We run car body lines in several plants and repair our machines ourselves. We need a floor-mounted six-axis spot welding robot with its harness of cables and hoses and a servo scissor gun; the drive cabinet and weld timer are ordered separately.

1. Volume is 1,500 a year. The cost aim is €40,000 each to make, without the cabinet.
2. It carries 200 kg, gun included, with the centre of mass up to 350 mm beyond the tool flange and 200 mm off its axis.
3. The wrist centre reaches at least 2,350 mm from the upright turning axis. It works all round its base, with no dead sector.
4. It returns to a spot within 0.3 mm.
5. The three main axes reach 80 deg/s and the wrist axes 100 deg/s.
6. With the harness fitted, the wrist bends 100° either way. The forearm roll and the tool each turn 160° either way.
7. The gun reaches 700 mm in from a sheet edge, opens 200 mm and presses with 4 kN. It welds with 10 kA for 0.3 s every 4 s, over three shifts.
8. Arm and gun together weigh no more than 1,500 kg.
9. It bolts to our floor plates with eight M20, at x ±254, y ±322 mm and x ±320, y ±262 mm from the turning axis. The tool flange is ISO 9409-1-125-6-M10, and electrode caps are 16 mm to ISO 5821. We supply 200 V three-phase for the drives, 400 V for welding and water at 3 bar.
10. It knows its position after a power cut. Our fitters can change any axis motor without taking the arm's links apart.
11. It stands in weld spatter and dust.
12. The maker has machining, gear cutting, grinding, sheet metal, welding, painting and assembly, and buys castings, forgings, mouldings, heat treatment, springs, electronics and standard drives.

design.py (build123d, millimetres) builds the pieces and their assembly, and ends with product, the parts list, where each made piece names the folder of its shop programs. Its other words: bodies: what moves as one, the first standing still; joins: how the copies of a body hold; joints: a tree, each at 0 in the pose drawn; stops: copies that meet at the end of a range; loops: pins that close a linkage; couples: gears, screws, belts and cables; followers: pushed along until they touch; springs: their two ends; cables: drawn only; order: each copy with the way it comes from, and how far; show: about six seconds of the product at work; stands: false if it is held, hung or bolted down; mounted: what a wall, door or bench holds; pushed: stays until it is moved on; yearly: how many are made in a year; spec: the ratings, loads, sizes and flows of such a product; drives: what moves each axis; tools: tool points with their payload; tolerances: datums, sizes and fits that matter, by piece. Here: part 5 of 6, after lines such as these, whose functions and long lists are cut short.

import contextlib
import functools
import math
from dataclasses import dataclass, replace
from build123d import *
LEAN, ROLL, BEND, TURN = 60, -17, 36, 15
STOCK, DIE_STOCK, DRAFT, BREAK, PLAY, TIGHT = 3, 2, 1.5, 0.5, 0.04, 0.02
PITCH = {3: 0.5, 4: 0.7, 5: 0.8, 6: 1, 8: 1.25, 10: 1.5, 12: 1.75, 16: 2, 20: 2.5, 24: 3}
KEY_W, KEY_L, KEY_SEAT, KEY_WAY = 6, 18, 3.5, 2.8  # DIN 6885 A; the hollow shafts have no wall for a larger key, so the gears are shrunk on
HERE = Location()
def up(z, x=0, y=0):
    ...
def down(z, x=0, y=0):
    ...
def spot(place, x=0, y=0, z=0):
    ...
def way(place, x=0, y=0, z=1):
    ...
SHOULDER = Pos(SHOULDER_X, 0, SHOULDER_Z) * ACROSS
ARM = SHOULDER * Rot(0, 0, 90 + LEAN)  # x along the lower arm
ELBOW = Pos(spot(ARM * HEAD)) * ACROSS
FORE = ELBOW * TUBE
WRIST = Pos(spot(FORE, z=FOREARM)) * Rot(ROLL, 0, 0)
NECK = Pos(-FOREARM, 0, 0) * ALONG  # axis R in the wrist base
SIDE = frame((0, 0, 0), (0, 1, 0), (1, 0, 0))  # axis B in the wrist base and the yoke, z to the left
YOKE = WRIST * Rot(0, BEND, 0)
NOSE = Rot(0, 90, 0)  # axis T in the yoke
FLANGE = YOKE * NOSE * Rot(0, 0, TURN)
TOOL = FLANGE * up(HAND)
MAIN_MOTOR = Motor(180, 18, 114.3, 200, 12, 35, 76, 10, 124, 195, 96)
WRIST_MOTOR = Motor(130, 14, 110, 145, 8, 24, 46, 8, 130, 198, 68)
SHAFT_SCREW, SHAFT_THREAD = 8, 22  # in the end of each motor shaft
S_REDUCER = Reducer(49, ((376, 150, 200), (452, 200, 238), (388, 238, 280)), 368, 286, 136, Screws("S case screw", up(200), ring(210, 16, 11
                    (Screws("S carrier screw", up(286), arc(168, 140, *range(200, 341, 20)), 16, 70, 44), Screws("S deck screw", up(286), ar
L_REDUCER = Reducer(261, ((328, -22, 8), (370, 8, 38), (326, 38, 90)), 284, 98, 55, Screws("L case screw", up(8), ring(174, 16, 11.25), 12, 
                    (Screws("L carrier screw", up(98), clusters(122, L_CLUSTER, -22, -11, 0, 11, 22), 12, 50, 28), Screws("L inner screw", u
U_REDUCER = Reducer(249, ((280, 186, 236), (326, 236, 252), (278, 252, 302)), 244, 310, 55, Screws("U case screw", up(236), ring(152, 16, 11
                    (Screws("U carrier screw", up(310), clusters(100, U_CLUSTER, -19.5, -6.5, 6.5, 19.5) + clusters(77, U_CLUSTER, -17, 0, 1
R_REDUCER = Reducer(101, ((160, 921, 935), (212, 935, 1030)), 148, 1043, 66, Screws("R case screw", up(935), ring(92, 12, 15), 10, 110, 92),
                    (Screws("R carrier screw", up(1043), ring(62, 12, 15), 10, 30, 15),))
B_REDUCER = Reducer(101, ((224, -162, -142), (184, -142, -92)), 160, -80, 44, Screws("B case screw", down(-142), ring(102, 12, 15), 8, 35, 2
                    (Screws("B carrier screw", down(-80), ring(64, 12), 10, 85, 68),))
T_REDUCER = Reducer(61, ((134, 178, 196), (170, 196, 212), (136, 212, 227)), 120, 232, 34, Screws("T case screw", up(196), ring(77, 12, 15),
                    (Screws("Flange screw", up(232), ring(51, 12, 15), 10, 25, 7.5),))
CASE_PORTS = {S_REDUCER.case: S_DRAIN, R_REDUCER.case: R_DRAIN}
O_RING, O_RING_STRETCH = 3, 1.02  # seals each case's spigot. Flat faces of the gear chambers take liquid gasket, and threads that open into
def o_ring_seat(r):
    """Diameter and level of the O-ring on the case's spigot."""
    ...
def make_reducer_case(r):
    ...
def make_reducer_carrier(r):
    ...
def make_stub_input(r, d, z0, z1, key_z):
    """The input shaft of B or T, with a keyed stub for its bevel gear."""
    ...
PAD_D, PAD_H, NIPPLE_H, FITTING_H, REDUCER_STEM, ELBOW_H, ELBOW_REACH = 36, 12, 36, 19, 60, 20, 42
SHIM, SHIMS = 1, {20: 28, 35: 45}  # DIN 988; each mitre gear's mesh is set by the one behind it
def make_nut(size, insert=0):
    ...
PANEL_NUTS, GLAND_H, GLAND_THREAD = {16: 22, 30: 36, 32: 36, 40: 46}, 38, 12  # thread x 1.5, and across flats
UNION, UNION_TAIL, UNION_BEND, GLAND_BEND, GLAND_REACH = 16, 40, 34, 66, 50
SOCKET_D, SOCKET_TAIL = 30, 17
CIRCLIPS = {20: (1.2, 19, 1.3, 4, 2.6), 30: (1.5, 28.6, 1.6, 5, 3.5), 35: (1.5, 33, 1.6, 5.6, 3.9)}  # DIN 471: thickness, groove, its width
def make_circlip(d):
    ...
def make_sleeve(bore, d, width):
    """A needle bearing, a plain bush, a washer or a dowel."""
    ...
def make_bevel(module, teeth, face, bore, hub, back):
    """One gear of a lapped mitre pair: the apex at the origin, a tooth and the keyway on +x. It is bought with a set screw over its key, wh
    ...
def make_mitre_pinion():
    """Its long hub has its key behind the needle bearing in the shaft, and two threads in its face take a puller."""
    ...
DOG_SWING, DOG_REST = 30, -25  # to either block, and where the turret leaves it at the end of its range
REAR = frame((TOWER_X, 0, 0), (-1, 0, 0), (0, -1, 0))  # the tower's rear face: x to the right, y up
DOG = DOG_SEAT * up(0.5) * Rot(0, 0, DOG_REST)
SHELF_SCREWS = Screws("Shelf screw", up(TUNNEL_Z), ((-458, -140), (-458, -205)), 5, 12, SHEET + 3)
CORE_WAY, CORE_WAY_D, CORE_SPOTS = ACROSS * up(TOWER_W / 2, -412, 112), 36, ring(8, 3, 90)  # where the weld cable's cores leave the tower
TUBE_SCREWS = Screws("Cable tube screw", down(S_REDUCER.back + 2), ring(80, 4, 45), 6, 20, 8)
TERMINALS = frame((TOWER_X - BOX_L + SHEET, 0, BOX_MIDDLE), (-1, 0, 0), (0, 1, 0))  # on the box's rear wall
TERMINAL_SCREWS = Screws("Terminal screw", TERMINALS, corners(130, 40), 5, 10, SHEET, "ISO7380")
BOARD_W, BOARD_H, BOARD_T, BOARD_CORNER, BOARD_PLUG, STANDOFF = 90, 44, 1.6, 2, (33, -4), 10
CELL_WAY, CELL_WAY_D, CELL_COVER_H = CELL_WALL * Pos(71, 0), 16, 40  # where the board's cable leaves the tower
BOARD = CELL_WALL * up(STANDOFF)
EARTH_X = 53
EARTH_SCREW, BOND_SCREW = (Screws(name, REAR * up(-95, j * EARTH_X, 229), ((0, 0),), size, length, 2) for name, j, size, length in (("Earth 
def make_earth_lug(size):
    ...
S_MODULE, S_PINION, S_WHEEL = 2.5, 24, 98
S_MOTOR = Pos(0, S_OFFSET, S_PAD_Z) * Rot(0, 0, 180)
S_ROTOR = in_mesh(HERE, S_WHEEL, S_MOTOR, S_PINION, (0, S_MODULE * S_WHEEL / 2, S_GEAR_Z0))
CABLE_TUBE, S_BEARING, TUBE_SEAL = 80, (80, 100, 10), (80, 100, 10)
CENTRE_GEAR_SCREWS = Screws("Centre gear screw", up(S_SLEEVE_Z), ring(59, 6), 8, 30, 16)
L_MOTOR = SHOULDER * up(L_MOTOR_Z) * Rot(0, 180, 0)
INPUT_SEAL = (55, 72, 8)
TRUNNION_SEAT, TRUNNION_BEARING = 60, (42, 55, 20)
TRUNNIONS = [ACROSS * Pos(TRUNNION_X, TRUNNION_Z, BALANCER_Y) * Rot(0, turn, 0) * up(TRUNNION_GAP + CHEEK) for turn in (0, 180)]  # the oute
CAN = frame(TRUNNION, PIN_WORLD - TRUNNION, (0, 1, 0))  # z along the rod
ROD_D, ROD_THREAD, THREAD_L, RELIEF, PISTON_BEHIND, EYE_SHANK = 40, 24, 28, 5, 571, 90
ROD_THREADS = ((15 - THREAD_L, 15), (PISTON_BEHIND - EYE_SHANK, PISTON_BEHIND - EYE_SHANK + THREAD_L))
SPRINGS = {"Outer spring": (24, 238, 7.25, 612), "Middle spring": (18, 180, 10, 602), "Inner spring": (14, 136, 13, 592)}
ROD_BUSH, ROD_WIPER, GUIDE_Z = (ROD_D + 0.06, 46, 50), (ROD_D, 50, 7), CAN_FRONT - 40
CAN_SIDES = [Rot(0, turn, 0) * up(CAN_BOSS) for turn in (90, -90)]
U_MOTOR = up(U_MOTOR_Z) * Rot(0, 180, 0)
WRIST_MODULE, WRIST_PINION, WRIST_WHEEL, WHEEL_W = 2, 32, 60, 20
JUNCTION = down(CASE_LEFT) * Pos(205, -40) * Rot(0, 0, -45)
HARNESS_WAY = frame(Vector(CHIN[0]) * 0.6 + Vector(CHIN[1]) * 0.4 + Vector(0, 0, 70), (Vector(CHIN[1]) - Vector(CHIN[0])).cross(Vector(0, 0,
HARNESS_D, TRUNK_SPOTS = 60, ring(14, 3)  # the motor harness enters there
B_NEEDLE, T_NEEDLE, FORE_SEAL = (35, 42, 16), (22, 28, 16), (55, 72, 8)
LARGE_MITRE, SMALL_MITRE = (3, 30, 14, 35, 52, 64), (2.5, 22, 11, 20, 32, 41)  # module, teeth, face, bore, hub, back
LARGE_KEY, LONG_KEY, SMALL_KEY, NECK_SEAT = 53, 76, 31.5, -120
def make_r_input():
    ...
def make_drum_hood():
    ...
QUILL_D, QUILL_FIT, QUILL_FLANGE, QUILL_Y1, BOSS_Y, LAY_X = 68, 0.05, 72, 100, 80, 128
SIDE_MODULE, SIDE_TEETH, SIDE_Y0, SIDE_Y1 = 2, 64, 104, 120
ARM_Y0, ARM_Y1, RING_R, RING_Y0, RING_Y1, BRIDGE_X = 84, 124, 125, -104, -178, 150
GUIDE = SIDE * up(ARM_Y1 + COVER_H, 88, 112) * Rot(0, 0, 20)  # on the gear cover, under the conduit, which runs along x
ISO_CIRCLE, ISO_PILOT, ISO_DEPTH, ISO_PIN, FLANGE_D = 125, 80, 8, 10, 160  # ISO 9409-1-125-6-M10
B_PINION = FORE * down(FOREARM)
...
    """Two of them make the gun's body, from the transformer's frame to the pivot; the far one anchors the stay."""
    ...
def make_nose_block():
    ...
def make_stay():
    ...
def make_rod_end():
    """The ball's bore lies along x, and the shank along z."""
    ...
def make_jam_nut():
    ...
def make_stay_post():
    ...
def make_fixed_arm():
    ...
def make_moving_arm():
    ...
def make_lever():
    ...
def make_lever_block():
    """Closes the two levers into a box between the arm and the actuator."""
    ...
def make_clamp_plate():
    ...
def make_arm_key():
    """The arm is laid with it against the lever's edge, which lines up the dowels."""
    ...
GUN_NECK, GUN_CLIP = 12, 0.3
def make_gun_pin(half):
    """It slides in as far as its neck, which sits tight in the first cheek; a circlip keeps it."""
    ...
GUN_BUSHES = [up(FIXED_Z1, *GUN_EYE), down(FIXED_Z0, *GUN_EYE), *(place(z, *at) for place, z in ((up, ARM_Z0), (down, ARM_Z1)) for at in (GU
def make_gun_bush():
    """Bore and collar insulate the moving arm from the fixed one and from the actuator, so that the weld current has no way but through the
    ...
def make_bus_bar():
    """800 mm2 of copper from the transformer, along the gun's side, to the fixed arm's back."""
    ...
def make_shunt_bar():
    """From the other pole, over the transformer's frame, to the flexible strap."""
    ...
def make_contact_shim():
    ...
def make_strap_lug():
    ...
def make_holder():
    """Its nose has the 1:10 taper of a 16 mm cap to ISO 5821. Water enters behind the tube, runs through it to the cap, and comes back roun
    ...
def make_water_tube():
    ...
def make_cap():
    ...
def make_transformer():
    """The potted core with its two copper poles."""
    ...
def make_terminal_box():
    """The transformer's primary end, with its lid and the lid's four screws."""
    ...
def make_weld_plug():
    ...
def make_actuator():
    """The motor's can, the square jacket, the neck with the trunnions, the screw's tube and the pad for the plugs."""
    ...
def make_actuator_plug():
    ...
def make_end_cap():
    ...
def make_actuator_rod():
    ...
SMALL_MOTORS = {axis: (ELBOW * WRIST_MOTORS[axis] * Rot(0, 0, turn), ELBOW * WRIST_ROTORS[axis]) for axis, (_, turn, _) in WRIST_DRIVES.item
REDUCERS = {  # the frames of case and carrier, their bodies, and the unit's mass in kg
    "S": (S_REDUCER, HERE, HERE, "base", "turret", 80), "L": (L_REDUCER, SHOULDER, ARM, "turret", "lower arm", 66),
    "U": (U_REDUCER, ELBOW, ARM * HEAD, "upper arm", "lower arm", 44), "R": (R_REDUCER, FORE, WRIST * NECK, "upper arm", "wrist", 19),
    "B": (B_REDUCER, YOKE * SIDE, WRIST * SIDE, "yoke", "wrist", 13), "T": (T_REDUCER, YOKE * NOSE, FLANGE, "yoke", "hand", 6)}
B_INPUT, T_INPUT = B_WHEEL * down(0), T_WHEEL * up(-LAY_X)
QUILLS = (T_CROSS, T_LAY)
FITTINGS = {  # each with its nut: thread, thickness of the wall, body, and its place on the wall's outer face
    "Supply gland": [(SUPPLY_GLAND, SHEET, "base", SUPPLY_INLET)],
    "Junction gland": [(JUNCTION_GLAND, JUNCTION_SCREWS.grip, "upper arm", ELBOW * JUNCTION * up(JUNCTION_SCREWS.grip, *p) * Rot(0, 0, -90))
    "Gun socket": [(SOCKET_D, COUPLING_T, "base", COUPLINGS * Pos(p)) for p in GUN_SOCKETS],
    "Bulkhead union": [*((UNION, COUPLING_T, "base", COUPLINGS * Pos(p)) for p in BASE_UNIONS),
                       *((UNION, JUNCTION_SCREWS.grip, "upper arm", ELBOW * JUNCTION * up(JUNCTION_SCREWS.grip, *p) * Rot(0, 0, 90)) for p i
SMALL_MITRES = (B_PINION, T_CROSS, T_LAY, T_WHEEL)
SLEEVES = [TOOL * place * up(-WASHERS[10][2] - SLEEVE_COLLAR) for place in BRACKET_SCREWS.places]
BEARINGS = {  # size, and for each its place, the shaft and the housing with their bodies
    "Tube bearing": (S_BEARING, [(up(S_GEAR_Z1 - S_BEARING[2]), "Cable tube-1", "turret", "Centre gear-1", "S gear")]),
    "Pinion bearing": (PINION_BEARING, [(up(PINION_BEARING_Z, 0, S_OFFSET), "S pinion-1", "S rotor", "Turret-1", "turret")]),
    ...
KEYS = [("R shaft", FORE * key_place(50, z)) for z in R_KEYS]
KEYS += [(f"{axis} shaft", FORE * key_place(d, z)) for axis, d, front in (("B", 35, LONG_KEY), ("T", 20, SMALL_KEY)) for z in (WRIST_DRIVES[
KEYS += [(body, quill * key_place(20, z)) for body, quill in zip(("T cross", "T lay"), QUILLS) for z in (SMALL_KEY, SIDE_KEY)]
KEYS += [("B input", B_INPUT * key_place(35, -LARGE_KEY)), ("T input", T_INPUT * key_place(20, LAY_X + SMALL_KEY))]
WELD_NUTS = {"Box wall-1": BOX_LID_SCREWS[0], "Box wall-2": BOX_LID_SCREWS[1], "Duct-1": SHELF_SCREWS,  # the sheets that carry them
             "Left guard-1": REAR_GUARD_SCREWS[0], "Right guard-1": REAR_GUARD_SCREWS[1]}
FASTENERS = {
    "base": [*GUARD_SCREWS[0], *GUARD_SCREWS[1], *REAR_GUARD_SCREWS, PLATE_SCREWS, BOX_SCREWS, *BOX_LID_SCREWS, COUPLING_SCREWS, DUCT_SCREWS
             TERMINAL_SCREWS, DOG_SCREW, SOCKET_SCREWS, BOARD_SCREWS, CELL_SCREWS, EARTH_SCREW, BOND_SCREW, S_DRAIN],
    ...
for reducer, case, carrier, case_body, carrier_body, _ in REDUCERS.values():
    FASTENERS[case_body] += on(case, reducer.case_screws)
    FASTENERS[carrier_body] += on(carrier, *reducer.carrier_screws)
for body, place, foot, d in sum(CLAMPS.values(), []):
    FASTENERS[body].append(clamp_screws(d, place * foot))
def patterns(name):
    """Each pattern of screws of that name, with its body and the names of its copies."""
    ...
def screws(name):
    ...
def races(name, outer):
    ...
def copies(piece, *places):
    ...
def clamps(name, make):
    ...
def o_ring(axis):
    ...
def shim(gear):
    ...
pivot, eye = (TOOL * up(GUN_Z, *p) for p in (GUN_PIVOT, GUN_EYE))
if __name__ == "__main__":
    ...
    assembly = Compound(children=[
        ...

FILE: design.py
        FORE * make_drum_hood(),  # Drum hood-1
        FORE * make_reducer_case(R_REDUCER),  # R reducer case-1
        WRIST * NECK * make_reducer_carrier(R_REDUCER),  # R reducer carrier-1
        FORE * make_r_input(),  # R reducer input-1
        o_ring("R"),  # R O-ring-1
        WRIST * make_wrist_base(),  # Wrist base-1
        FORE * make_neck_spacer(),  # Neck spacer-1
        FORE * make_gear_spacer(),  # Gear spacer-1
        B_PINION * make_mitre_pinion(),  # Large mitre pinion-1
        B_WHEEL * make_bevel(*LARGE_MITRE),  # Large mitre gear-1
        B_WHEEL * shim(LARGE_MITRE),  # Large shim-1
        *copies(make_bevel(*SMALL_MITRE), *SMALL_MITRES),  # Small mitre gear
        *copies(shim(SMALL_MITRE), *SMALL_MITRES),  # Small shim
        YOKE * make_yoke(),  # Yoke-1
        YOKE * SIDE * make_reducer_case(B_REDUCER),  # B reducer case-1
        WRIST * SIDE * make_reducer_carrier(B_REDUCER),  # B reducer carrier-1
        B_INPUT * make_stub_input(B_REDUCER, 35 + TIGHT, -LARGE_MITRE[5], -42, -LARGE_KEY),  # B reducer input-1
        o_ring("B"),  # B O-ring-1
        YOKE * SIDE * down(RING_Y1) * make_bend_cover(),  # Bend cover-1
        YOKE * make_gear_cover(),  # Gear cover-1
        *copies(make_quill(), *QUILLS),  # Quill
        *copies(make_cross_shaft(), *QUILLS),  # Cross shaft
        *copies(make_side_gear(), *(quill * down(SIDE_Y1) for quill in QUILLS)),  # Side gear
        YOKE * NOSE * make_reducer_case(T_REDUCER),  # T reducer case-1
        FLANGE * make_reducer_carrier(T_REDUCER),  # T reducer carrier-1
        T_INPUT * make_stub_input(T_REDUCER, 20 + TIGHT, LAY_X + 21.5, LAY_X + SMALL_MITRE[5], LAY_X + SMALL_KEY),  # T reducer input-1
        o_ring("T"),  # T O-ring-1
        FLANGE * make_tool_flange(),  # Tool flange-1
        TOOL * up(-10, ISO_CIRCLE / 2) * make_sleeve(0, ISO_PIN, 20),  # Flange dowel-1
        *races("Tube bearing", False),  # Tube bearing inner
        *races("Tube bearing", True),  # Tube bearing outer
        *races("Pinion bearing", False),  # Pinion bearing inner
        *races("Pinion bearing", True),  # Pinion bearing outer
        *races("Eye bearing", False),  # Eye bearing inner
        *races("Eye bearing", True),  # Eye bearing outer
        *races("R bearing", False),  # R bearing inner
        *races("R bearing", True),  # R bearing outer
        *races("Neck bearing", False),  # Neck bearing inner
        *races("Neck bearing", True),  # Neck bearing outer
        *races("Yoke bearing", False),  # Yoke bearing inner
        *races("Yoke bearing", True),  # Yoke bearing outer
        *races("T bearing", False),  # T bearing inner
        *races("T bearing", True),  # T bearing outer
        ARM * make_harness_plate(0),  # Lower harness plate-1
        ARM * make_harness_plate(1),  # Upper harness plate-1
        *copies(make_clamp_stand(), *(ARM * stand for stand in STANDS)),  # Clamp stand
        HERE * make_turret_bar(),  # Turret bar-1
        ELBOW * make_elbow_ledge(),  # Elbow ledge-1
        ELBOW * make_elbow_bar(),  # Elbow bar-1
        WRIST * make_guide_bar(),  # Guide bar-1
        YOKE * GUIDE * make_guide_box(),  # Guide box-1
        YOKE * GUIDE * make_guide_plate(),  # Guide plate-1
        TOOL * make_conduit_bar(),  # Conduit bar-1
        *clamps("Weld clamp", make_clamp),  # Weld clamp
        *clamps("Weld clamp", make_clamp_liner),  # Weld clamp liner
        *clamps("Motor clamp", make_clamp),  # Motor clamp
        *clamps("Motor clamp", make_clamp_liner),  # Motor clamp liner
        *clamps("Loop clamp", make_clamp),  # Loop clamp
        LOOP[0] * make_loop_liner(),  # Loop clamp liner-1
        *clamps("Conduit clamp", make_clamp),  # Conduit clamp
        *clamps("Conduit clamp", make_clamp_liner),  # Conduit clamp liner
        TOOL * make_adapter_disc(),  # Adapter disc-1
        TOOL * up(DISC_H - 10, *SPOOL_DOWEL_AT) * make_sleeve(0, SPOOL_DOWEL, 20),  # Spool dowel-1
        TOOL * make_adapter(),  # Gun adapter-1
        TOOL * make_insulator(),  # Gun insulator-1
        TOOL * up(SPOOL_TOP - 12, *SPOOL_DOWEL_AT) * make_sleeve(0, SPOOL_DOWEL, 30),  # Insulating dowel-1
        TOOL * make_gun_bracket(),  # Gun bracket-1
        *copies(make_screw_sleeve(), *SLEEVES),  # Screw sleeve
        *copies(make_sleeve(*WASHERS[10]), *(place * up(SLEEVE_COLLAR) for place in SLEEVES)),  # Bracket washer
        TOOL * make_gun_upright(),  # Gun upright-1
        TOOL * make_rear_frame(),  # Rear frame-1
        TOOL * make_front_frame(),  # Front frame-1
        TOOL * make_gun_cheek(0),  # Near cheek-1
        TOOL * make_gun_cheek(1),  # Far cheek-1
        TOOL * make_nose_block(),  # Nose block-1
        TOOL * STAY * make_stay(),  # Gun stay-1
        *copies(make_rod_end(), *(TOOL * place for place in ROD_ENDS)),  # Rod end
        *copies(make_jam_nut(), TOOL * STAY * down(STAY_NECK), TOOL * STAY * up(round(STAY_L) - STAY_NECK)),  # Jam nut
        TOOL * Pos(STAY_ENDS[1]) * make_stay_post(),  # Stay post-1
        TOOL * up(BODY_Z1, *STAY_ENDS[0]) * make_sleeve(*STAY_WASHER),  # Stay washer-1
        TOOL * make_fixed_arm(),  # Fixed arm-1
        TOOL * make_moving_arm(),  # Moving arm-1
        *copies(make_lever(), TOOL * up(ARM_Z0 - LEVER_T), TOOL * up(ARM_Z1)),  # Gun lever
        TOOL * make_lever_block(),  # Lever block-1
        *copies(make_clamp_plate(), TOOL * up(GUN_Z - LEVER_HALF - CLAMP_PLATE_T), TOOL * up(GUN_Z + LEVER_HALF)),  # Clamp plate
        TOOL * make_arm_key(),  # Arm key-1
        pivot * make_gun_pin(BODY_HALF),  # Pivot pin-1
        eye * make_gun_pin(LEVER_HALF),  # Gun pin-1
        *copies(make_circlip(GUN_PIN), pivot * up(BODY_HALF + GUN_CLIP), eye * up(LEVER_HALF + GUN_CLIP)),  # Gun circlip
        *copies(make_gun_bush(), *(TOOL * place for place in GUN_BUSHES)),  # Gun bush
        *copies(make_sleeve(*THRUST_WASHER), pivot * up(GUN_PLATE - BODY_HALF), pivot * down(BODY_HALF - GUN_PLATE)),  # Thrust washer
        *copies(make_sleeve(0, LEVER_DOWEL, 2 * LEVER_HALF), *(TOOL * up(GUN_Z - LEVER_HALF, *p) for p in LEVER_DOWELS)),  # Lever dowel
        *copies(make_sleeve(*WASHERS[16]), *(TOOL * LEVER_BOLTS.face * up(z, *p) for z in (0, LEVER_BOLTS.grip - WASHERS[16][2]) for p in LEVER_BOLTS.spots)),  # Lever washer
        TOOL * make_bus_bar(),  # Bus bar-1
        TOOL * make_shunt_bar(),  # Shunt bar-1
        *copies(make_contact_shim(), *(TOOL * s.face for s in SHIMMED)),  # Contact shim
        *copies(make_strap_lug(), *(TOOL * lug for lug in LUGS)),  # Strap lug
        *copies(make_sleeve(*DISC_SPRING), *(TOOL * place * up(-DISC_SPRING[2]) for s in STRAP_SCREWS for place in s.places)),  # Strap washer
        *copies(make_water_tube(), *(TOOL * holder for holder in HOLDERS)),  # Water tube
        *copies(make_holder(), *(TOOL * holder for holder in HOLDERS)),  # Electrode holder
        *copies(make_cap(), *(TOOL * holder for holder in HOLDERS)),  # Electrode cap
        *copies(make_nut(LEVER_BOLTS.size, 5), *(TOOL * LEVER_BOLTS.face * down(0, *p) for p in LEVER_BOLTS.spots)),  # Lever nut
        TOOL * make_transformer(),  # Weld transformer-1
        TOOL * make_terminal_box(),  # Transformer box-1
        TOOL * WELD_PLUG_SCREWS.face * make_weld_plug(),  # Weld plug-1
        TOOL * WELD_PLUG_SCREWS.face * PLUG_BARREL * down(44) * make_sleeve(*PLUG_RING),  # Weld plug ring-1
        TOOL * ACTUATOR * make_actuator(),  # Gun actuator-1
        TOOL * END_CAP_SCREWS.face * make_end_cap(),  # Gun actuator cap-1
        *copies(make_actuator_plug(), *(TOOL * ACTUATOR * place for place in ACTUATOR_PLUGS)),  # Gun actuator plug
        TOOL * ACTUATOR * make_actuator_rod(),  # Gun actuator rod-1
        *screws("Guard screw"),  # Guard screw
        *screws("Connector plate screw"),  # Connector plate screw
        *screws("Box screw"),  # Box screw
        *copies(make_nut(SHELF_SCREWS.size), *(s.face * down(0, *p) for s in WELD_NUTS.values() for p in s.spots)),  # Weld nut
        EARTH_SCREW.face * make_sleeve(5.3, 10, 1),  # Earth washer-1
        EARTH_SCREW.face * up(1) * make_earth_lug(EARTH_SCREW.size),  # Earth lug-1
        BOND_SCREW.face * make_sleeve(8.4, 15, 1),  # Bond washer-1
        BOND_SCREW.face * up(1) * make_earth_lug(BOND_SCREW.size),  # Bond lug-1
        *screws("Earth screw"),  # Earth screw
        *screws("Bond screw"),  # Bond screw
        *screws("Rear guard screw"),  # Rear guard screw
        *screws("Coupling plate screw"),  # Coupling plate screw
        *screws("Duct side screw"),  # Duct side screw
        *screws("Box lid screw"),  # Box lid screw
        *screws("Duct screw"),  # Duct screw
        *screws("Shelf screw"),  # Shelf screw
        *screws("Shelf side screw"),  # Shelf side screw
        *screws("Terminal screw"),  # Terminal screw
        *screws("Dog screw"),  # Dog screw
        *screws("Socket screw"),  # Socket screw
        *screws("Board screw"),  # Board screw
        *screws("Cell cover screw"),  # Cell cover screw
        *screws("S case screw"),  # S case screw
        *screws("Cable tube screw"),  # Cable tube screw
        *screws("S motor screw"),  # S motor screw
        *screws("L motor screw"),  # L motor screw
        *screws("Trunnion screw"),  # Trunnion screw
        *screws("Stop hole plug"),  # Stop hole plug
        *screws("Turret bar screw"),  # Turret bar screw
        *screws("S grease nipple"),  # S grease nipple
        *screws("S carrier screw"),  # S carrier screw
        *screws("S deck screw"),  # S deck screw

        *screws("L case screw"),  # L case screw
        *screws("Clamp screw"),  # Clamp screw
        *screws("Centre gear screw"),  # Centre gear screw
        *screws("S pinion screw"),  # S pinion screw
        *screws("Input gear screw"),  # Input gear screw
        *screws("Pin screw"),  # Pin screw
        *screws("Stop pad"),  # Stop pad
        *screws("L grease nipple"),  # L grease nipple
        *screws("U grease nipple"),  # U grease nipple
        *screws("Harness plate screw"),  # Harness plate screw
        *screws("Stand screw"),  # Stand screw
        *screws("L carrier screw"),  # L carrier screw
        *screws("L inner screw"),  # L inner screw
        *screws("U carrier screw"),  # U carrier screw
        *screws("Balancer lid screw"),  # Balancer lid screw
        *screws("Balancer cover screw"),  # Balancer cover screw
        *screws("U motor screw"),  # U motor screw
        *screws("Wrist motor screw"),  # Wrist motor screw
        *screws("Junction plate screw"),  # Junction plate screw
        *screws("Elbow bar screw"),  # Elbow bar screw
        *screws("Gear case nipple"),  # Gear case nipple
        *screws("Spare hole plug"),  # Spare hole plug
        *screws("Drain plug"),  # Drain plug
        *screws("Forearm screw"),  # Forearm screw
        *screws("Drum screw"),  # Drum screw
        *screws("Drum end screw"),  # Drum end screw
        *screws("Drum hood screw"),  # Drum hood screw
        *screws("R grease nipple"),  # R grease nipple
        *screws("U case screw"),  # U case screw
        *screws("R case screw"),  # R case screw
        *screws("R wheel screw"),  # R wheel screw
        *screws("R pinion screw"),  # R pinion screw
        *screws("B pinion screw"),  # B pinion screw
        *screws("T pinion screw"),  # T pinion screw
        *screws("R carrier screw"),  # R carrier screw
        *screws("B carrier screw"),  # B carrier screw
        *screws("Bend cover screw"),  # Bend cover screw
        *screws("Gear cover screw"),  # Gear cover screw
        *screws("Conduit bar screw"),  # Conduit bar screw
        *screws("B grease nipple"),  # B grease nipple
        *screws("T grease nipple"),  # T grease nipple
        *screws("B case screw"),  # B case screw
        *screws("T case screw"),  # T case screw
        *screws("Adapter screw"),  # Adapter screw
        *screws("Bracket screw"),  # Bracket screw
        *screws("Upright screw"),  # Upright screw
        *screws("Spool screw"),  # Spool screw
        *screws("Nose screw"),  # Nose screw
        *screws("Tie bolt"),  # Tie bolt
        *screws("Cheek screw"),  # Cheek screw
        *screws("Rear stay screw"),  # Rear stay screw
        *screws("Front stay screw"),  # Front stay screw
        *screws("Lever block screw"),  # Lever block screw
        *screws("Arm key screw"),  # Arm key screw
        *screws("End cap screw"),  # End cap screw
        *screws("Hose elbow"),  # Hose elbow
        *screws("Guide box screw"),  # Guide box screw
        *screws("Guide plate screw"),  # Guide plate screw
        *screws("Transformer screw"),  # Transformer screw
        *screws("Weld plug screw"),  # Weld plug screw
        *screws("Flange screw"),  # Flange screw
        *screws("Lever bolt"),  # Lever bolt
        *screws("Strap screw"),  # Strap screw
        *screws("Water fitting"),  # Water fitting
        *screws("Arm union"),  # Arm union
        *screws("Transformer nipple"),  # Transformer nipple
        *screws("Holder screw"),  # Holder screw
        *screws("Tell-tale fitting"),  # Tell-tale fitting
        *screws("Retainer screw"),  # Retainer screw
        *screws("Wrist plug"),  # Wrist plug
        *screws("Guide bar screw"),  # Guide bar screw
    ])


# ---------------------------------------------------------------- the product
BLUE, BLACK, BRIGHT = "#1558b0 paint", "black paint", "zinc steel"
IRON, CAST_ALUMINIUM, MILD, C45, CASE_STEEL, ALLOY, ALUMINIUM = ("ductile iron", "aluminium A356", "mild steel S235", "steel C45", "case-hardening steel 16MnCr5",
                                                                 "alloy steel 42CrMo4", "aluminium 6061-T6")
MADE = {
    (IRON, BLUE): "Base, Turret, Lower arm, Balancer can, Balancer lid, Elbow casing, Wrist base, Yoke",
    (CAST_ALUMINIUM, BLUE): "Forearm, Bend cover, Gear cover",
    (C45, BLUE): "Trunnion, Eye pin",
    (MILD, BLUE): "Balancer cover, Junction plate",
    (CAST_ALUMINIUM, BLACK): "Drum end, Adapter disc, Gun adapter, Gun bracket",
    (MILD, BLACK): "Left guard, Right guard, Rear guard, Duct, Shelf, Box wall, Box lid, Box tray, Connector plate, Coupling plate, Drum, Drum band, Drum hood, Lower harness plate, "
                   "Upper harness plate, Clamp stand, Turret bar, Elbow bar, Elbow ledge, Guide bar, Guide box, Guide plate, Conduit bar",
    (ALUMINIUM, BLACK): "Gun upright, Near cheek, Far cheek, Nose block, Gun stay, Stay post, Gun lever, Lever block",
    (ALLOY, BRIGHT): "Stop dog",
    (MILD, BRIGHT): "Dog cap",
    (C45, "steel"): "Piston, Quill, Gun pin, Pivot pin",
    (MILD, "steel"): "Cable tube, Tube flange, Neck spacer, Gear spacer, Bearing retainer",
    (C45, "blackened steel"): "Rod eye",
    (C45, "brass"): "Tool flange",  # yellow zinc plate, given by its colour
    (ALLOY, "chrome"): "Balancer rod",
    (ALLOY, "steel"): "R shaft, Cross shaft, Dog pin",
    (CASE_STEEL, "steel"): "Centre gear, S pinion, R pinion, B pinion, T pinion, R wheel, B wheel, T wheel, Side gear, B shaft, T shaft",
    ("spring steel", "blackened steel"): "Outer spring, Middle spring, Inner spring",
    (ALUMINIUM, "aluminium"): "Fixed arm, Moving arm, Clamp plate, Arm key, Rear frame, Front frame, Bearing cap",
    ("copper", "copper"): "Electrode holder, Bus bar, Shunt bar",
    ("phenolic laminate", "brown plastic"): "Gun bush",
    ("phenolic laminate", "black plastic"): "Gun insulator",
    ("FR4", "green plastic"): "Backup board"}


def thread(d, start, end, male=False, pitch=None):
    return {"male": male, "d": d, "pitch": pitch or PITCH[d], "from": list(start), "to": list(end)}


def tapped(*screw_patterns):
    return [thread(s.size, spot(s.face, x, y), spot(s.face, x, y, -s.thread)) for s in screw_patterns for x, y in s.spots]


def bought(name, finish="steel", material="steel", kg=None, threads=None):
    return {"bought": name, "finish": finish, "material": material, **({"grams": round(1000 * kg)} if kg else {}), **({"threads": threads} if threads else {})}


def bought_screw(s):
    stud = [thread(s.size, (0, 0, 0), (0, 0, -s.length), True)]
    if s.head == "slotted plug":
        return bought(f"slotted sealing screw M{s.size}x{s.length}", BRIGHT, threads=stud)
    if s.head == "grease nipple":
        return bought(f"grease nipple M{s.size}, DIN 71412 A, straight", BRIGHT, threads=stud)
    if s.head == "hose nipple":
        return bought(f"hose nipple M{s.size} for a 12 mm hose", "brass", "brass", threads=stud)
    if s.head == "hose elbow":
        return bought(f"swivel elbow M{s.size} for a 12 mm hose, 10 bar, for water", "brass", "brass", threads=stud)
    if s.head == "reducing elbow":
        return bought(f"reducing swivel elbow M{s.size} with a long stem, 12 mm hose to 6 mm tube, 10 bar, for water", "brass", "brass", threads=stud)
    if s.head == "push-in fitting":
        return bought(f"push-in fitting M{s.size}, 6 mm tube, straight, with seal, 10 bar, for water", "nickel", "brass", threads=stud)
    if s.head == "buffer":
        return bought(f"polyurethane buffer {PAD_D} x {PAD_H} on a stud M{s.size}", "black rubber", "rubber", threads=stud)
    painted = s.name.startswith(("L carrier", "L inner", "U carrier", "S carrier", "S deck", "R carrier", "R case", "T case", "Trunnion", "Pin", "Balancer", "Bend cover", "Gear cover", "Junction"))
    locked = s.grip < s.size or s.name.endswith(("pinion screw", "gear screw"))  # the others stand still, and are long enough to keep their preload
    # the reducers' screws carry the axes' torque by friction, and are tightened as their maker asks: M8 to 37, M10 to 73, M12 to 129 and M16 to 319 N m
    strong = s.name in (pattern.name for r, *_ in REDUCERS.values() for pattern in (r.case_screws, *r.carrier_screws))
    return {"bought": f"{s.head.split()[0]} M{s.size}x{s.length}" + ", with a pin in its socket" * s.head.endswith("pin") + ", class 12.9" * strong + ", with thread lock" * locked, "finish": BLUE if painted else "blackened steel" if strong else BRIGHT}


pieces = {name: {"folder": name.lower().replace(" ", "_"), "material": material, "finish": finish} for (material, finish), names in MADE.items() for name in names.split(", ")}
pieces["Piston"]["threads"] = [thread(ROD_THREAD, *((0, 0, z) for z in ROD_THREADS[0]))]
pieces["Rod eye"]["threads"] = [thread(ROD_THREAD, (0, -EYE_SHANK, 0), (0, THREAD_L + 6 - EYE_SHANK, 0))]
pieces["Balancer rod"]["threads"] = [thread(ROD_THREAD, (0, 0, z0), (0, 0, z1), True) for z0, z1 in ROD_THREADS]
for size, m, rating, kg in (("Main", MAIN_MOTOR, "3.7 kW 23.5 N m", 24), ("Wrist", WRIST_MOTOR, "1.3 kW 8.3 N m", 11.5)):
    name = f"AC servo motor 200 V {rating}, flange {m.square}, with 24 V brake and absolute encoder"
    pieces |= {f"{size} stator": bought(name, BLACK, kg=0.48 * kg), f"{size} brake": bought(name, BLACK, kg=0.27 * kg), f"{size} encoder": bought(name, "black plastic", "PBT-GF30", 0.02 * kg),
               f"{size} rotor": bought(name, kg=0.23 * kg, threads=[thread(SHAFT_SCREW, (0, 0, -m.shaft_length), (0, 0, SHAFT_THREAD - m.shaft_length))])}
for axis, (r, *_, kg) in REDUCERS.items():
    name = f"cycloidal reducer {max(row[0] for row in r.case)} across, {r.ratio}:1, with main bearings and {'seals on both sides' if axis == 'S' else 'output seal'}"
    pieces |= {f"{axis} reducer case": bought(name, BLUE, kg=0.38 * kg, threads=tapped(CASE_PORTS[r.case]) if r.case in CASE_PORTS else None),
               f"{axis} reducer carrier": bought(name, kg=0.58 * kg, threads=None if axis == "B" else tapped(*r.carrier_screws, *[TUBE_SCREWS] * (axis == "S"))),
               f"{axis} reducer input": bought(name, threads=tapped(CENTRE_GEAR_SCREWS) if axis == "S" else None),
               f"{axis} O-ring": bought(f"O-ring {(o_ring_seat(r)[0] - 1.6 * O_RING) / O_RING_STRETCH:.0f} x {O_RING}", "black rubber", "rubber NBR")}
for name, (size, _) in BEARINGS.items():
    kind = "spherical roller" if name == "Eye bearing" else "deep groove ball"
    pieces |= {f"{name} {part}": bought(f"{kind} bearing {size[0]} x {size[1]} x {size[2]}" + ", sealed" * (name.split()[0] in ("Eye", "R", "Neck", "Yoke"))) for part in ("inner", "outer")}
for name, size in (("Trunnion bearing", TRUNNION_BEARING), ("B needle bearing", B_NEEDLE), ("T needle bearing", T_NEEDLE)):
    pieces[name] = bought("needle bearing {} x {} x {}".format(*size) + ", sealed on both sides and greased for life" * (size is TRUNNION_BEARING))
for name, what, finish, material, kg, length in (
        ("Supply gland", "cable gland M{} x 1.5 with strain relief", "nickel", "brass", None, GLAND_THREAD), ("Junction gland", "hinged elbow cable gland M{} x 1.5 with strain relief", "black plastic", "PA6", None, GLAND_THREAD),
        ("Gun socket", "circular connector M{}, keyed, 500 V 30 A", "black plastic", "PA6", 0.15, SOCKET_TAIL), ("Bulkhead union", "bulkhead elbow union M{} x 1.5 for a 12 mm hose, 10 bar, for water", "brass", "brass", None, 16)):
    size = FITTINGS[name][0][0]
    pieces |= {name: bought(what.format(size), finish, material, kg, [thread(size, (0, 0, 0), (0, 0, -length), True, 1.5)]),
               f"{name} nut": bought(f"panel nut M{size} x 1.5", "nickel", "brass", threads=[thread(size, (0, 0, 0), (0, 0, -5), pitch=1.5)])}
for name, size in (("Tube seal", TUBE_SEAL), ("Input seal", INPUT_SEAL), ("Forearm seal", FORE_SEAL)):
    pieces[name] = bought("rotary shaft seal {} x {} x {}, type A".format(*size), "black rubber", "rubber NBR")
for name, places in CLAMPS.items():
    clamp = f"hinged harness clamp for {places[0][3]} mm, " + ("with a split rubber insert for six cables" if name == "Loop clamp" else "rubber lined")
    pieces |= {name: bought(clamp, BRIGHT), f"{name} liner": bought(clamp, "black rubber", "rubber EPDM")}
pieces |= {s.name: bought_screw(s) for on_it in FASTENERS.values() for s in on_it}
actuator = "servo gun actuator 200 V, roller screw, 16 kN, stroke 80, water cooled, with brake and encoder"
connector = "weld power connector, 3 poles, 690 V 150 A steady, keyed"
transformer = "weld transformer 400 V 75 kVA at half duty, water cooled, with thermostat"
pieces |= {
    "Base socket": bought("modular heavy-duty connector size 16 B, keyed, 500 V, with 40 A and signal inserts", "grey paint", "aluminium", 0.45),
    "Weld terminals": bought("terminal block, 4 poles, 690 V 190 A, for 70 mm2, finger-safe", "grey plastic", "PA6", 0.7, tapped(TERMINAL_SCREWS.within(TERMINALS))),
    "Tube grommet": bought(f"split grommet {CABLE_TUBE - 10} for six cables", "black rubber", "rubber NBR"),
    "Casing grommet": bought(f"split grommet {HARNESS_D} for three cables", "black rubber", "rubber NBR"),
    "Base grommet": bought(f"split grommet {CORE_WAY_D} for three cables", "black rubber", "rubber NBR"),
    "Cell grommet": bought(f"split grommet {CELL_WAY_D} for one cable", "black rubber", "rubber NBR"),
    "Cell cover": bought(f"die-cast aluminium cover 144 x 88 x {CELL_COVER_H}, with a foam seal", BLACK, "aluminium"),
    "Window trim": bought("edge trim for 2 mm sheet, cut to length", "black rubber", "rubber EPDM"),
    "Board standoff": bought("hexagon spacer M3 x 10 with a stud", "brass", "brass",
                             threads=[thread(3, (0, 0, 0), (0, 0, -6), True), thread(3, (0, 0, STANDOFF), (0, 0, STANDOFF - 6))]),
    "Rod bush": bought(f"plain bush {ROD_D} x {ROD_BUSH[1]} x {ROD_BUSH[2]}, sintered and oil-impregnated", "bronze", "phosphor bronze"),
    "Rod wiper": bought("rod wiper {} x {} x {}, metal cased".format(*ROD_WIPER), "black rubber", "rubber NBR"),
    "Key": bought(f"parallel key DIN6885 A {KEY_W} x {KEY_W} x {KEY_L}, steel C45"),
    **{name: {**bought(f"circlip DIN 471 {d} x {CIRCLIPS[d][0]}", "blackened steel", "spring steel"), "flexible": True} for name, d in (("Large circlip", 35), ("Small circlip", 20), ("Gun circlip", GUN_PIN))},
    "Large mitre pinion": bought("mitre gear, module {}, {} teeth, hardened and lapped, with a long hub, keyway and set screw".format(*LARGE_MITRE)),
    **{name: bought(f"shim ring DIN 988 {d} x {SHIMS[d]} x {SHIM}, picked in steps of 0.05") for name, d in (("Large shim", 35), ("Small shim", 20))},
    "Large mitre gear": bought("mitre gear, module {}, {} teeth, hardened and lapped, with keyway and set screw".format(*LARGE_MITRE)),
    "Small mitre gear": bought("mitre gear, module {}, {} teeth, hardened and lapped, with keyway and set screw".format(*SMALL_MITRE)),
    "Flange dowel": {"bought": f"ISO2338 {ISO_PIN}x20"},
    "Earth lug": bought("crimp ring terminal M5 for 6 mm2, tinned", BRIGHT, "copper"),
    "Earth washer": bought("toothed lock washer DIN 6798 A 5.3", BRIGHT),
    "Bond lug": bought("crimp ring terminal M8 for 16 mm2, tinned", BRIGHT, "copper"),
    "Bond washer": bought("toothed lock washer DIN 6798 A 8.4", BRIGHT),
    "Weld nut": bought("hexagon weld nut DIN 929 M5", BLACK, threads=[thread(5, (0, 0, 0), (0, 0, 4.5))]),
    "Lever nut": {"bought": f"ISO7040 M{LEVER_BOLTS.size}", "finish": BRIGHT},
    "Lever washer": {"bought": f"ISO7089 M{LEVER_BOLTS.size}", "finish": BRIGHT},
    "Lever dowel": {"bought": f"ISO2338 {LEVER_DOWEL}x{2 * LEVER_HALF:g}"},
    "Bracket washer": {"bought": f"ISO7089 M{BRACKET_SCREWS.size}", "finish": BRIGHT},
    "Screw sleeve": bought(f"insulating collar sleeve for M{BRACKET_SCREWS.size}, glass epoxy", "brown plastic", "FR4"),
    "Spool dowel": {"bought": f"ISO2338 {SPOOL_DOWEL}x20"},
    "Thrust washer": bought("insulating thrust washer {:g} x {:g} x {:g}, glass epoxy".format(*THRUST_WASHER), "brown plastic", "FR4"),
    "Rod end": bought(f"rod end DIN ISO 12240-4 K, {ROD_END[0]} bore, male M{ROD_END[0]}", BRIGHT, threads=[thread(ROD_END[0], (0, 0, 21), (0, 0, ROD_END[3]), True)]),
    "Stay washer": bought(f"heavy washer DIN 7349 for M{ROD_END[0]}", BRIGHT),
    "Jam nut": bought(f"thin hexagon nut DIN 439 M{ROD_END[0]}", BRIGHT, threads=[thread(ROD_END[0], (0, 0, 0), (0, 0, JAM_NUT))]),
    "Insulating dowel": bought(f"insulating dowel {SPOOL_DOWEL} x 30, glass epoxy", "brown plastic", "FR4"),
    "Strap lug": bought("pressed and tinned end of a flexible copper weld cable, 1000 mm2, for two M12", BRIGHT, "copper"),
    "Strap washer": bought("conical spring washer DIN 6796 for M12", BRIGHT, "spring steel"),
    "Contact shim": bought("contact plate of copper-clad aluminium, {} x {} x 1, for two M12".format(*PALM), "copper", "aluminium"),
    "Water tube": bought(f"electrode water tube {WATER_TUBE} x 0.5 x {TUBE_SPAN[1] - TUBE_SPAN[0]}, with a swaged foot", "brass", "brass"),
    "Electrode cap": bought("electrode cap ISO 5821 B0 16 x 20, CuCr1Zr", "copper", "copper"),
    "Weld transformer": bought(transformer, "#b09a68 paint", kg=37, threads=tapped(TRANSFORMER_SCREWS, *STRAP_SCREWS[:2], *TRANSFORMER_NIPPLES)),
    "Transformer box": bought(transformer, "grey paint", kg=1),
    "Weld plug": bought(connector, "nickel", "aluminium", 1.1),
    "Weld plug ring": bought(connector, "black plastic", "PA6"),
    "Gun actuator": bought(actuator, "aluminium", "aluminium", 14, tapped(*(s.within(ACTUATOR) for s in (*ACTUATOR_PORTS, END_CAP_SCREWS)))),
    "Gun actuator cap": bought(actuator, "#34388c paint", "aluminium"),
    "Gun actuator plug": bought(actuator, "black plastic", "PA6"),
    "Gun actuator rod": bought(actuator, "chrome", kg=3)}


def one(*names, k=1):
    return [f"{name}-{k}" for name in names]


def several(name, count):
    return [f"{name}-{k + 1}" for k in range(count)]


def motor(size, k):
    return one(*(f"{size} {part}" for part in ("stator", "brake", "encoder")), k=k)


bodies = {
    "base": [],
    "dog": one("Stop dog"),
    "turret": one("Turret", "Cable tube", "Tube flange", "Tube seal", "Tube grommet", "Input seal", "Turret bar") + several("Trunnion", 2) + motor("Main", 1) + motor("Main", 2),
    "S gear": one("Centre gear", "S reducer input"), "S rotor": one("Main rotor", "S pinion"),
    "L rotor": ["Main rotor-2", "L reducer input-1"],
    "lower arm": one("Lower arm", "Eye pin", "Lower harness plate", "Upper harness plate") + several("Clamp stand", 2),
    "can": one("Balancer can", "Balancer lid", "Balancer cover", "Rod bush", "Rod wiper", *SPRINGS) + several("Trunnion bearing", 2),
    "rod": one("Piston", "Balancer rod", "Rod eye"),
    "upper arm": [*one("Elbow casing", "Junction plate", "Elbow bar", "Elbow ledge", "Forearm", "Forearm seal", "Bearing cap", "Bearing retainer", "Drum", "Drum band", "Drum end", "Drum hood", "Window trim", "Casing grommet"),
                  "Input seal-2", *motor("Main", 3), *motor("Wrist", 1), *motor("Wrist", 2), *motor("Wrist", 3)],
    "U rotor": ["Main rotor-3", "U reducer input-1"],
    **{f"{axis} rotor": [f"Wrist rotor-{k}", f"{axis} pinion-1"] for k, axis in enumerate("RBT", 1)},
    "R shaft": one("R shaft", "R wheel", "R reducer input", "B needle bearing"),
    "B shaft": one("B shaft", "Large mitre pinion", "Gear spacer", "T needle bearing") + several("Large circlip", 3), "B wheel": one("B wheel"),
    "T shaft": one("T shaft", "Small mitre gear", "Small shim") + [f"Small circlip-{k}" for k in (1, 2, 5, 6)], "T wheel": one("T wheel"),
    "wrist": one("Wrist base", "Quill", "Neck spacer", "Guide bar"),
    "B input": one("B reducer input", "Large mitre gear", "Large shim"),
    "T cross": ["Cross shaft-1", *one("Small mitre gear", "Small shim", k=2), "Small circlip-3"], "side gear": one("Side gear"),
    "yoke": one("Yoke", "Bend cover", "Gear cover", "Guide box", "Guide plate") + ["Quill-2"],
    "T lay": ["Cross shaft-2", "Side gear-2", *one("Small mitre gear", "Small shim", k=3), "Small circlip-4"],
    "T input": ["T reducer input-1", *one("Small mitre gear", "Small shim", k=4)],
    "hand": one("Tool flange", "Flange dowel", "Adapter disc", "Conduit bar", "Spool dowel", "Gun adapter", "Gun insulator", "Insulating dowel", "Gun bracket", "Gun upright", "Weld plug", "Weld plug ring")
            + one("Rear frame", "Weld transformer", "Transformer box", "Front frame", "Near cheek", "Far cheek", "Nose block", "Pivot pin", "Gun circlip", "Gun stay", "Stay post", "Stay washer")
            + one("Fixed arm", "Electrode holder", "Electrode cap", "Water tube", "Bus bar", "Shunt bar", "Contact shim", "Strap lug")
            + [copy for name in ("Gun bush", "Thrust washer", "Rod end", "Jam nut") for copy in several(name, 2)]
            + several("Screw sleeve", len(SLEEVES)) + several("Bracket washer", len(SLEEVES)) + several("Strap washer", 8),
    "jaw": [*one("Moving arm", "Lever block", "Arm key"), *one("Electrode holder", "Electrode cap", "Water tube", "Contact shim", "Strap lug", k=2), *several("Gun lever", 2), *several("Clamp plate", 2),
            *several("Lever nut", 4), *several("Lever washer", 8), *several("Lever dowel", 2), *several("Gun bush", 6)[2:], *several("Strap washer", 10)[8:]],
    "actuator": one("Gun actuator", "Gun actuator cap") + several("Gun actuator plug", 2), "ram": ["Gun actuator rod-1", "Gun pin-1", "Gun circlip-2"]}
joins = [[a, b, "press"] for a, b in (
    ("Dog pin-1", "Base-1"), ("Base grommet-1", "Base-1"), ("Cell grommet-1", "Base-1"), ("Tube flange-1", "Cable tube-1"), ("Rod wiper-1", "Balancer lid-1"),
    ("Tube seal-1", "Turret-1"), ("Input seal-1", "Turret-1"), ("Input seal-2", "Elbow casing-1"), ("Forearm seal-1", "Forearm-1"), ("Rod bush-1", "Balancer lid-1"),
    ("Trunnion bearing-1", "Balancer can-1"), ("Trunnion bearing-2", "Balancer can-1"), ("B needle bearing-1", "R shaft-1"), ("T needle bearing-1", "B shaft-1"),
    ("R wheel-1", "R shaft-1"), ("Large mitre pinion-1", "B shaft-1"), ("Large mitre gear-1", "B reducer input-1"), ("Side gear-2", "Cross shaft-2"),
    ("Small mitre gear-1", "T shaft-1"), ("Small mitre gear-2", "Cross shaft-1"), ("Small mitre gear-3", "Cross shaft-2"), ("Small mitre gear-4", "T reducer input-1"),
    ("Tube grommet-1", "Cable tube-1"), ("Casing grommet-1", "Elbow casing-1"), ("Quill-1", "Wrist base-1"), ("Quill-2", "Yoke-1"), ("Flange dowel-1", "Tool flange-1"),
    ("Spool dowel-1", "Adapter disc-1"), ("Insulating dowel-1", "Gun bracket-1"),
    *((bush, ("Fixed arm-1", "Gun lever-1", "Gun lever-2")[k // 2]) for k, bush in enumerate(several("Gun bush", 6))),
    ("Pivot pin-1", "Near cheek-1"), ("Gun pin-1", "Gun actuator rod-1"), ("Lever dowel-1", "Moving arm-1"), ("Lever dowel-2", "Moving arm-1"),
    *(one(name, "Electrode holder", k=k) for name in ("Water tube", "Electrode cap") for k in (1, 2)))]
joins += [["Drum band-1", "Drum-1", "weld"]]
joins += [[f"Weld nut-{k}", sheet, "weld"] for k, sheet in enumerate((sheet for sheet, s in WELD_NUTS.items() for _ in s.spots), 1)]
for name in dict.fromkeys(s.name for on_it in FASTENERS.values() for s in on_it):
    for _, body, names in patterns(name):
        bodies[body] += names
for axis, (*_, case_body, carrier_body, _) in REDUCERS.items():
    bodies[case_body] += one(f"{axis} reducer case", f"{axis} O-ring")
    bodies[carrier_body] += one(f"{axis} reducer carrier")
SLIDING_RINGS = ("T bearing inner-1", "R bearing outer-2", "Pinion bearing outer-1", "Eye bearing inner-1")  # the first lies between two circlips, two float, and the eye's pin is pushed in by hand
for name, (_, uses) in BEARINGS.items():
    for k, (_, shaft, shaft_body, housing, housing_body) in enumerate(uses, 1):
        bodies[shaft_body].append(f"{name} inner-{k}")
        bodies[housing_body].append(f"{name} outer-{k}")
        joins += [[f"{name} {part}-{k}", on_it, "press"] for part, on_it in (("inner", shaft), ("outer", housing)) if f"{name} {part}-{k}" not in SLIDING_RINGS]
for k, (body, _) in enumerate(KEYS, 1):
    bodies[body].append(f"Key-{k}")
for name, places in CLAMPS.items():
    for k, (body, *_) in enumerate(places, 1):
        bodies[body] += one(name, f"{name} liner", k=k)
for name, places in FITTINGS.items():
    for k, (_, _, body, _) in enumerate(places, 1):
        bodies[body] += one(name, f"{name} nut", k=k)


def joint(name, on_body, moves, place, limits=None, kind="hinge", **more):
    return {"name": name, "type": kind, "on": on_body, "moves": moves, "at": spot(place), "axis": way(place), **({"range": list(limits)} if limits else {}), **more}


def ram_stroke(closing):
    """How far the gun's actuator runs out to close the jaw by that angle."""
    trunnion = Vector(spot(Pos(GUN_PIVOT) * Rot(0, 0, closing) * Pos(-GUN_PIVOT[0], -GUN_PIVOT[1]), *GUN_TRUNNION))
    return math.trunc(5 * ((trunnion - Vector(GUN_EYE)).length - ACTUATOR_REACH)) / 5


def others_held(axis):
    return {name: at for name, at in dict(S=0, L=LEAN, U=LEAN, R=0, B=-BEND, T=90 - TURN, gun=0).items() if name != axis}


DOG_RANGE = (-DOG_SWING - DOG_REST, DOG_SWING - DOG_REST)
# the ranges of R, B and T are the bare arm's; with the weld harness fitted the controller keeps them within 205, 120 and 180 degrees either way
joints = [
    joint("S", "base", "turret", HERE, (-180, 180)),
    joint("L", "turret", "lower arm", SHOULDER * down(0), (LEAN - 60, LEAN + 76)),
    joint("U", "lower arm", "upper arm", ELBOW, (-6.5, 230)),  # against the lower arm
    joint("R", "upper arm", "wrist", FORE, (-360 - ROLL, 360 - ROLL), after=others_held("R")),
    joint("B", "wrist", "yoke", WRIST * SIDE, (-125 - BEND, 125 - BEND), after=others_held("B")),
    joint("T", "yoke", "hand", FLANGE, (-360 - TURN, 360 - TURN), after=others_held("T")),
    joint("dog", "base", "dog", DOG, DOG_RANGE),
    joint("S gear", "turret", "S gear", HERE), joint("S rotor", "turret", "S rotor", S_ROTOR),
    joint("L rotor", "turret", "L rotor", SHOULDER * down(0)), joint("U rotor", "upper arm", "U rotor", ELBOW),
    joint("can", "turret", "can", CAN * CAN_SIDES[0], (-45, 2)), joint("rod", "can", "rod", CAN, (-150, 58), "slide"),
    *(joint(f"{axis} rotor", "upper arm", f"{axis} rotor", rotor * down(0)) for axis, (_, rotor) in SMALL_MOTORS.items()),
    joint("R shaft", "upper arm", "R shaft", FORE), joint("B shaft", "wrist", "B shaft", FORE), joint("T shaft", "wrist", "T shaft", FORE),
    joint("B input", "wrist", "B input", WRIST * SIDE), joint("T cross", "wrist", "T cross", T_CROSS), joint("side gear", "yoke", "side gear", T_CROSS),
    joint("B wheel", "upper arm", "B wheel", FORE), joint("T wheel", "upper arm", "T wheel", FORE),
    joint("T lay", "yoke", "T lay", T_LAY), joint("T input", "yoke", "T input", T_INPUT),
    joint("jaw", "hand", "jaw", TOOL * up(GUN_Z, *GUN_PIVOT), (-8, OPENING)),
    joint("actuator", "jaw", "actuator", TOOL * up(GUN_Z, *GUN_TRUNNION), (-20, 20)),
    joint("gun", "actuator", "ram", TOOL * ACTUATOR, (ram_stroke(-8), ram_stroke(OPENING)), "slide")]


def couple(follows, drive, ratio, *between, **more):
    return {"follows": follows, "drive": drive, "ratio": ratio, "between": list(between), **more}


WRIST_STAGE = WRIST_WHEEL / WRIST_PINION
couples = [
    # the cases of U and B are their outputs, so these turn against their inputs
    *(couple(follows, axis, REDUCERS[axis][0].ratio * (-1 if axis in "UB" else 1), *one(f"{axis} reducer input", f"{axis} reducer {'case' if axis == 'B' else 'carrier'}"), unit=True)
      for axis, follows in zip("SLURBT", ("S gear", "L rotor", "U rotor", "R shaft", "B input", "T input"))),
    couple("S rotor", "S gear", -S_WHEEL / S_PINION, "S pinion-1", "Centre gear-1"),
    *(couple(f"{axis} rotor", wheel_joint, -WRIST_STAGE, *one(f"{axis} pinion", f"{axis} wheel")) for axis, wheel_joint in zip("RBT", ("R shaft", "B wheel", "T wheel"))),
    couple("B shaft", "B input", -1, "Large mitre pinion-1", "Large mitre gear-1"),
    couple("T lay", "T input", -1, "Small mitre gear-3", "Small mitre gear-4"),
    couple("side gear", "T lay", -1, "Side gear-1", "Side gear-2"),
    couple("T shaft", "T cross", 1, "Small mitre gear-1", "Small mitre gear-2")]


def drive(axis, size, k, ratio, speed, **more):
    rated, peak = {"Main": (23.5, 70), "Wrist": (8.3, 23.3)}[size]
    return {"joint": axis, "by": one(f"{size} stator", f"{size} rotor", k=k), "rated": round(0.85 * rated * ratio), "peak": round(0.85 * peak * ratio), "speed": speed, "brake": True, **more}

drives = [
    drive("S", "Main", 1, S_REDUCER.ratio * S_WHEEL / S_PINION, 95), drive("L", "Main", 2, L_REDUCER.ratio, 90), drive("U", "Main", 3, U_REDUCER.ratio, 95),
    drive("R", "Wrist", 1, R_REDUCER.ratio * WRIST_STAGE, 120), drive("B", "Wrist", 2, B_REDUCER.ratio * WRIST_STAGE, 120, **{"with": "R"}),
    drive("T", "Wrist", 3, T_REDUCER.ratio * WRIST_STAGE, 190, **{"with": "B"}),
    {"joint": "gun", "by": one("Gun actuator", "Gun actuator rod"), "rated": 6000, "peak": 16000, "speed": 300, "brake": True}]


# ---------------------------------------------------------------- order of assembly
def put(names, place=None, travel=60, z=1):
    """A step; the pieces come along the z axis of a frame."""
    return {"put": names.split(", ") if isinstance(names, str) else names, **({"from": way(place, z=z), "travel": travel} if place else {})}


def along(name, place, *moves):
    """A step whose way out is several straight moves, given in a frame."""
    return {"put": [name], "path": [[round(v, 3) for v in (way(place, *move) if isinstance(move, tuple) else move)] for move in moves]}


def group(name, *its_steps):
    return {"group": name, "steps": list(its_steps)}


def fasten(*names, only=slice(None), travel=None):
    return [put(copy_names, s.face, travel or s.length + 2) for name in names for s, _, copy_names in patterns(name)[only]]


def fasten_singly(name, aside=0):
    """One screw a step; aside: it is brought in sideways, from outside its ring."""
    return [along(copy, s.face, (0, 0, s.length + 9), *([(aside * x, aside * y, 0)] if aside else [])) for s, _, names in patterns(name) for copy, (x, y) in zip(names, s.spots)]


def bearing(name, k, z, travel=60):
    return put(one(f"{name} inner", f"{name} outer", k=k), BEARINGS[name][1][k - 1][0], travel, z)


def key(k):
    return put([f"Key-{k}"], KEYS[k - 1][1], 10)


def reducer(axis, *more):
    parts = one(f"{axis} reducer case", f"{axis} reducer carrier", *[f"{axis} reducer input"] * (axis not in "LU"))
    return group(f"{axis} reducer", put(parts), {"put": one(f"{axis} O-ring"), "in_place": "opened"}, *more)  # the ring is stretched over the spigot


def main_drive(axis, k, place):
    return group(f"{axis} drive", put(motor("Main", k) + [f"Main rotor-{k}"]), put(one(f"{axis} reducer input"), place, 90), put([f"Input gear screw-{k - 1}"], place, 100))


def geared_motor(axis, size, k, rotor):
    gear = "@S pinion" if axis == "S" else f"{axis} pinion-1"
    return group(f"{axis} drive", put(motor(size, k) + [f"{size} rotor-{k}"]), put(gear, rotor, 90, -1), *fasten(f"{axis} pinion screw"))


def quill(k):
    place, first = QUILLS[k - 1], 3 + 4 * k - 2 * (k - 1)
    return group(f"quill {k}", put([f"Quill-{k}"]), bearing("T bearing", 2 * k + 1, 1), put([f"Cross shaft-{k}"], place, 110, -1), bearing("T bearing", 2 * k, -1),
                 put([f"Small shim-{k + 1}"], place, 40, -1), key(first), key(first + 1), put([f"Small mitre gear-{k + 1}"], place, 40, -1))


def gun_bush(k):
    return put([f"Gun bush-{k}"], TOOL * GUN_BUSHES[k - 1], 20)


def electrode(k):
    place, only = TOOL * HOLDERS[k - 1], slice(k - 1, k)
    return [put([f"Electrode holder-{k}"], place, 40, -1), *fasten("Holder screw", only=only, travel=20), put([f"Water tube-{k}"], place, 70, -1), put([f"Electrode cap-{k}"], place, 12, -1),
            *fasten("Water fitting", only=only), *fasten("Arm union", only=only, travel=REDUCER_STEM + 4)]


def with_nuts(sheet):
    return group(sheet, put(sheet), put([nut for nut, carrier, _ in joins if carrier == sheet], WELD_NUTS[sheet].face, 10, -1))


def clamp_steps(name, *numbers, lengthwise=False):
    """Harness clamps, each with its two screws, which come in from the side or along the bundle."""
    found = []
    for k in numbers:
        _, place, foot, _ = CLAMPS[name][k - 1]
        s, _, names = next(p for p in patterns("Clamp screw") if spot(p[0].face) == spot(place * foot))
        found += [put(one(name, f"{name} liner", k=k), s.face, 40), *(along(copy, s.face, (0, 0, s.length + 9), (40, 0, 0) if lengthwise else (0, 0.7 * y, 0)) for copy, (_, y) in zip(names, s.spots))]
    return found


def fitting_steps(name, only=slice(None), travel=UNION_TAIL + 4):
    used = list(enumerate(FITTINGS[name], 1))[only]
    return [put([f"{name}{part}-{k}" for k, _ in used], used[0][1][3], travel, z) for part, z in (("", 1), (" nut", -1))]


def conductor(k, *laid):
    """One joint of the secondary: what is laid on, then the disc springs and the screws."""
    face = TOOL * STRAP_SCREWS[k].face
    return [*(put(name, face, 10) for name in laid), put(several("Strap washer", 10)[2 * k:2 * k + 2], face, 10), *fasten("Strap screw", only=slice(k, k + 1))]


key_out = lambda k: [4 * v for v in way(KEYS[k - 1][1])]
order = [
    put("Base-1"),
    *(along(f"{name} {part}-1", REAR, (0, 0, 20), (-x, 10, 0), (0, 0, 120)) for name, x in (("Earth", EARTH_X), ("Bond", -EARTH_X)) for part in ("washer", "lug")), *fasten("Earth screw", "Bond screw"),
    put("Dog pin-1", HERE, 80), put("Base grommet-1", CORE_WAY, 24), put("Cell grommet-1", CELL_WAY, 24), *clamp_steps("Loop clamp", 1, lengthwise=True),
    put(several("Board standoff", 4), BOARD, 12), along("Backup board-1", BOARD, (0, 0, 140)), *fasten("Board screw"),
    group("tube", put("Cable tube-1"), put("Tube flange-1", HERE, 20, -1)),
    reducer("S", put("@tube", HERE, 220, -1), *fasten("Cable tube screw"), put("Centre gear-1", HERE, 70), *fasten("Centre gear screw"), bearing("Tube bearing", 1, 1)),
    put("@S reducer", HERE, 300), *fasten("S case screw"),
    group("turret", put("Turret-1"), put("Tube seal-1", HERE, 70, -1), put("Input seal-1", SHOULDER, 90), *clamp_steps("Conduit clamp", 5, lengthwise=True)),
    put("@turret", HERE, 120), *fasten("S carrier screw", "S deck screw"), put("Tube grommet-1", HERE, 24),
    group("S pinion", put("S pinion-1"), bearing("Pinion bearing", 1, 1, 110)), geared_motor("S", "Main", 1, S_ROTOR), put("@S drive", S_MOTOR, 200), *fasten("S motor screw", travel=260),
    reducer("L"), put("@L reducer", SHOULDER, 110), *fasten("L case screw"),
    group("lower arm", put("Lower arm-1"), *fasten("Stop pad")), put("@lower arm", SHOULDER, 60), *fasten("L carrier screw", "L inner screw"),
    main_drive("L", 2, SHOULDER), put("@L drive", L_MOTOR, 200), *fasten("L motor screw", travel=260),
    # the balancer is closed in a press, and pinned with the lower arm upright, its rod pushed out by a jack screw on the cover's seat; here it goes in as it stands
    group("rod", put("Balancer rod-1"), put("Piston-1", CAN, 30, -1)),
    group("lid", put("Balancer lid-1"), put("Rod bush-1", CAN, 60, -1), put("Rod wiper-1", CAN, 10)),
    group("eye", put("Rod eye-1"), bearing("Eye bearing", 1, 1)),
    group("balancer", put("Balancer can-1"), *(put([f"Trunnion bearing-{k}"], CAN * side, 30) for k, side in enumerate(CAN_SIDES, 1)), put("Balancer cover-1", CAN, 20, -1), *fasten("Balancer cover screw"),
          put("@rod", CAN, 340), *(put(one(name), CAN, 540) for name in reversed(SPRINGS)), put("@lid", CAN, 280), *fasten("Balancer lid screw"), put("@eye", CAN, 30)),
    put("@balancer", CAN, 800, -1), *(put([f"Trunnion-{k}"], side, 80) for k, side in enumerate(TRUNNIONS, 1)), *fasten("Trunnion screw"),
    put("Eye pin-1", ARM, 150), *fasten("Pin screw"),
    reducer("U"),
    group("junction", put("Junction plate-1"), *fitting_steps("Junction gland"), *fitting_steps("Bulkhead union", slice(4, 8))),
    group("elbow", put("Elbow casing-1"), put("Input seal-2", ELBOW, 90), put("@U reducer", ELBOW, 130), *fasten("U case screw"),
          put("Casing grommet-1", ELBOW * HARNESS_WAY, 24), put("@junction", ELBOW * JUNCTION, 30), *fasten("Junction plate screw")),
    put("@elbow", ELBOW, 80, -1), *fasten("U carrier screw"),
    main_drive("U", 3, ELBOW), put("@U drive", ELBOW * U_MOTOR, 260), *fasten("U motor screw", travel=260),
    reducer("R"),
    group("neck", put("Wrist base-1"), bearing("Neck bearing", 1, -1, 90), put("Neck spacer-1", FORE, 70, -1)),
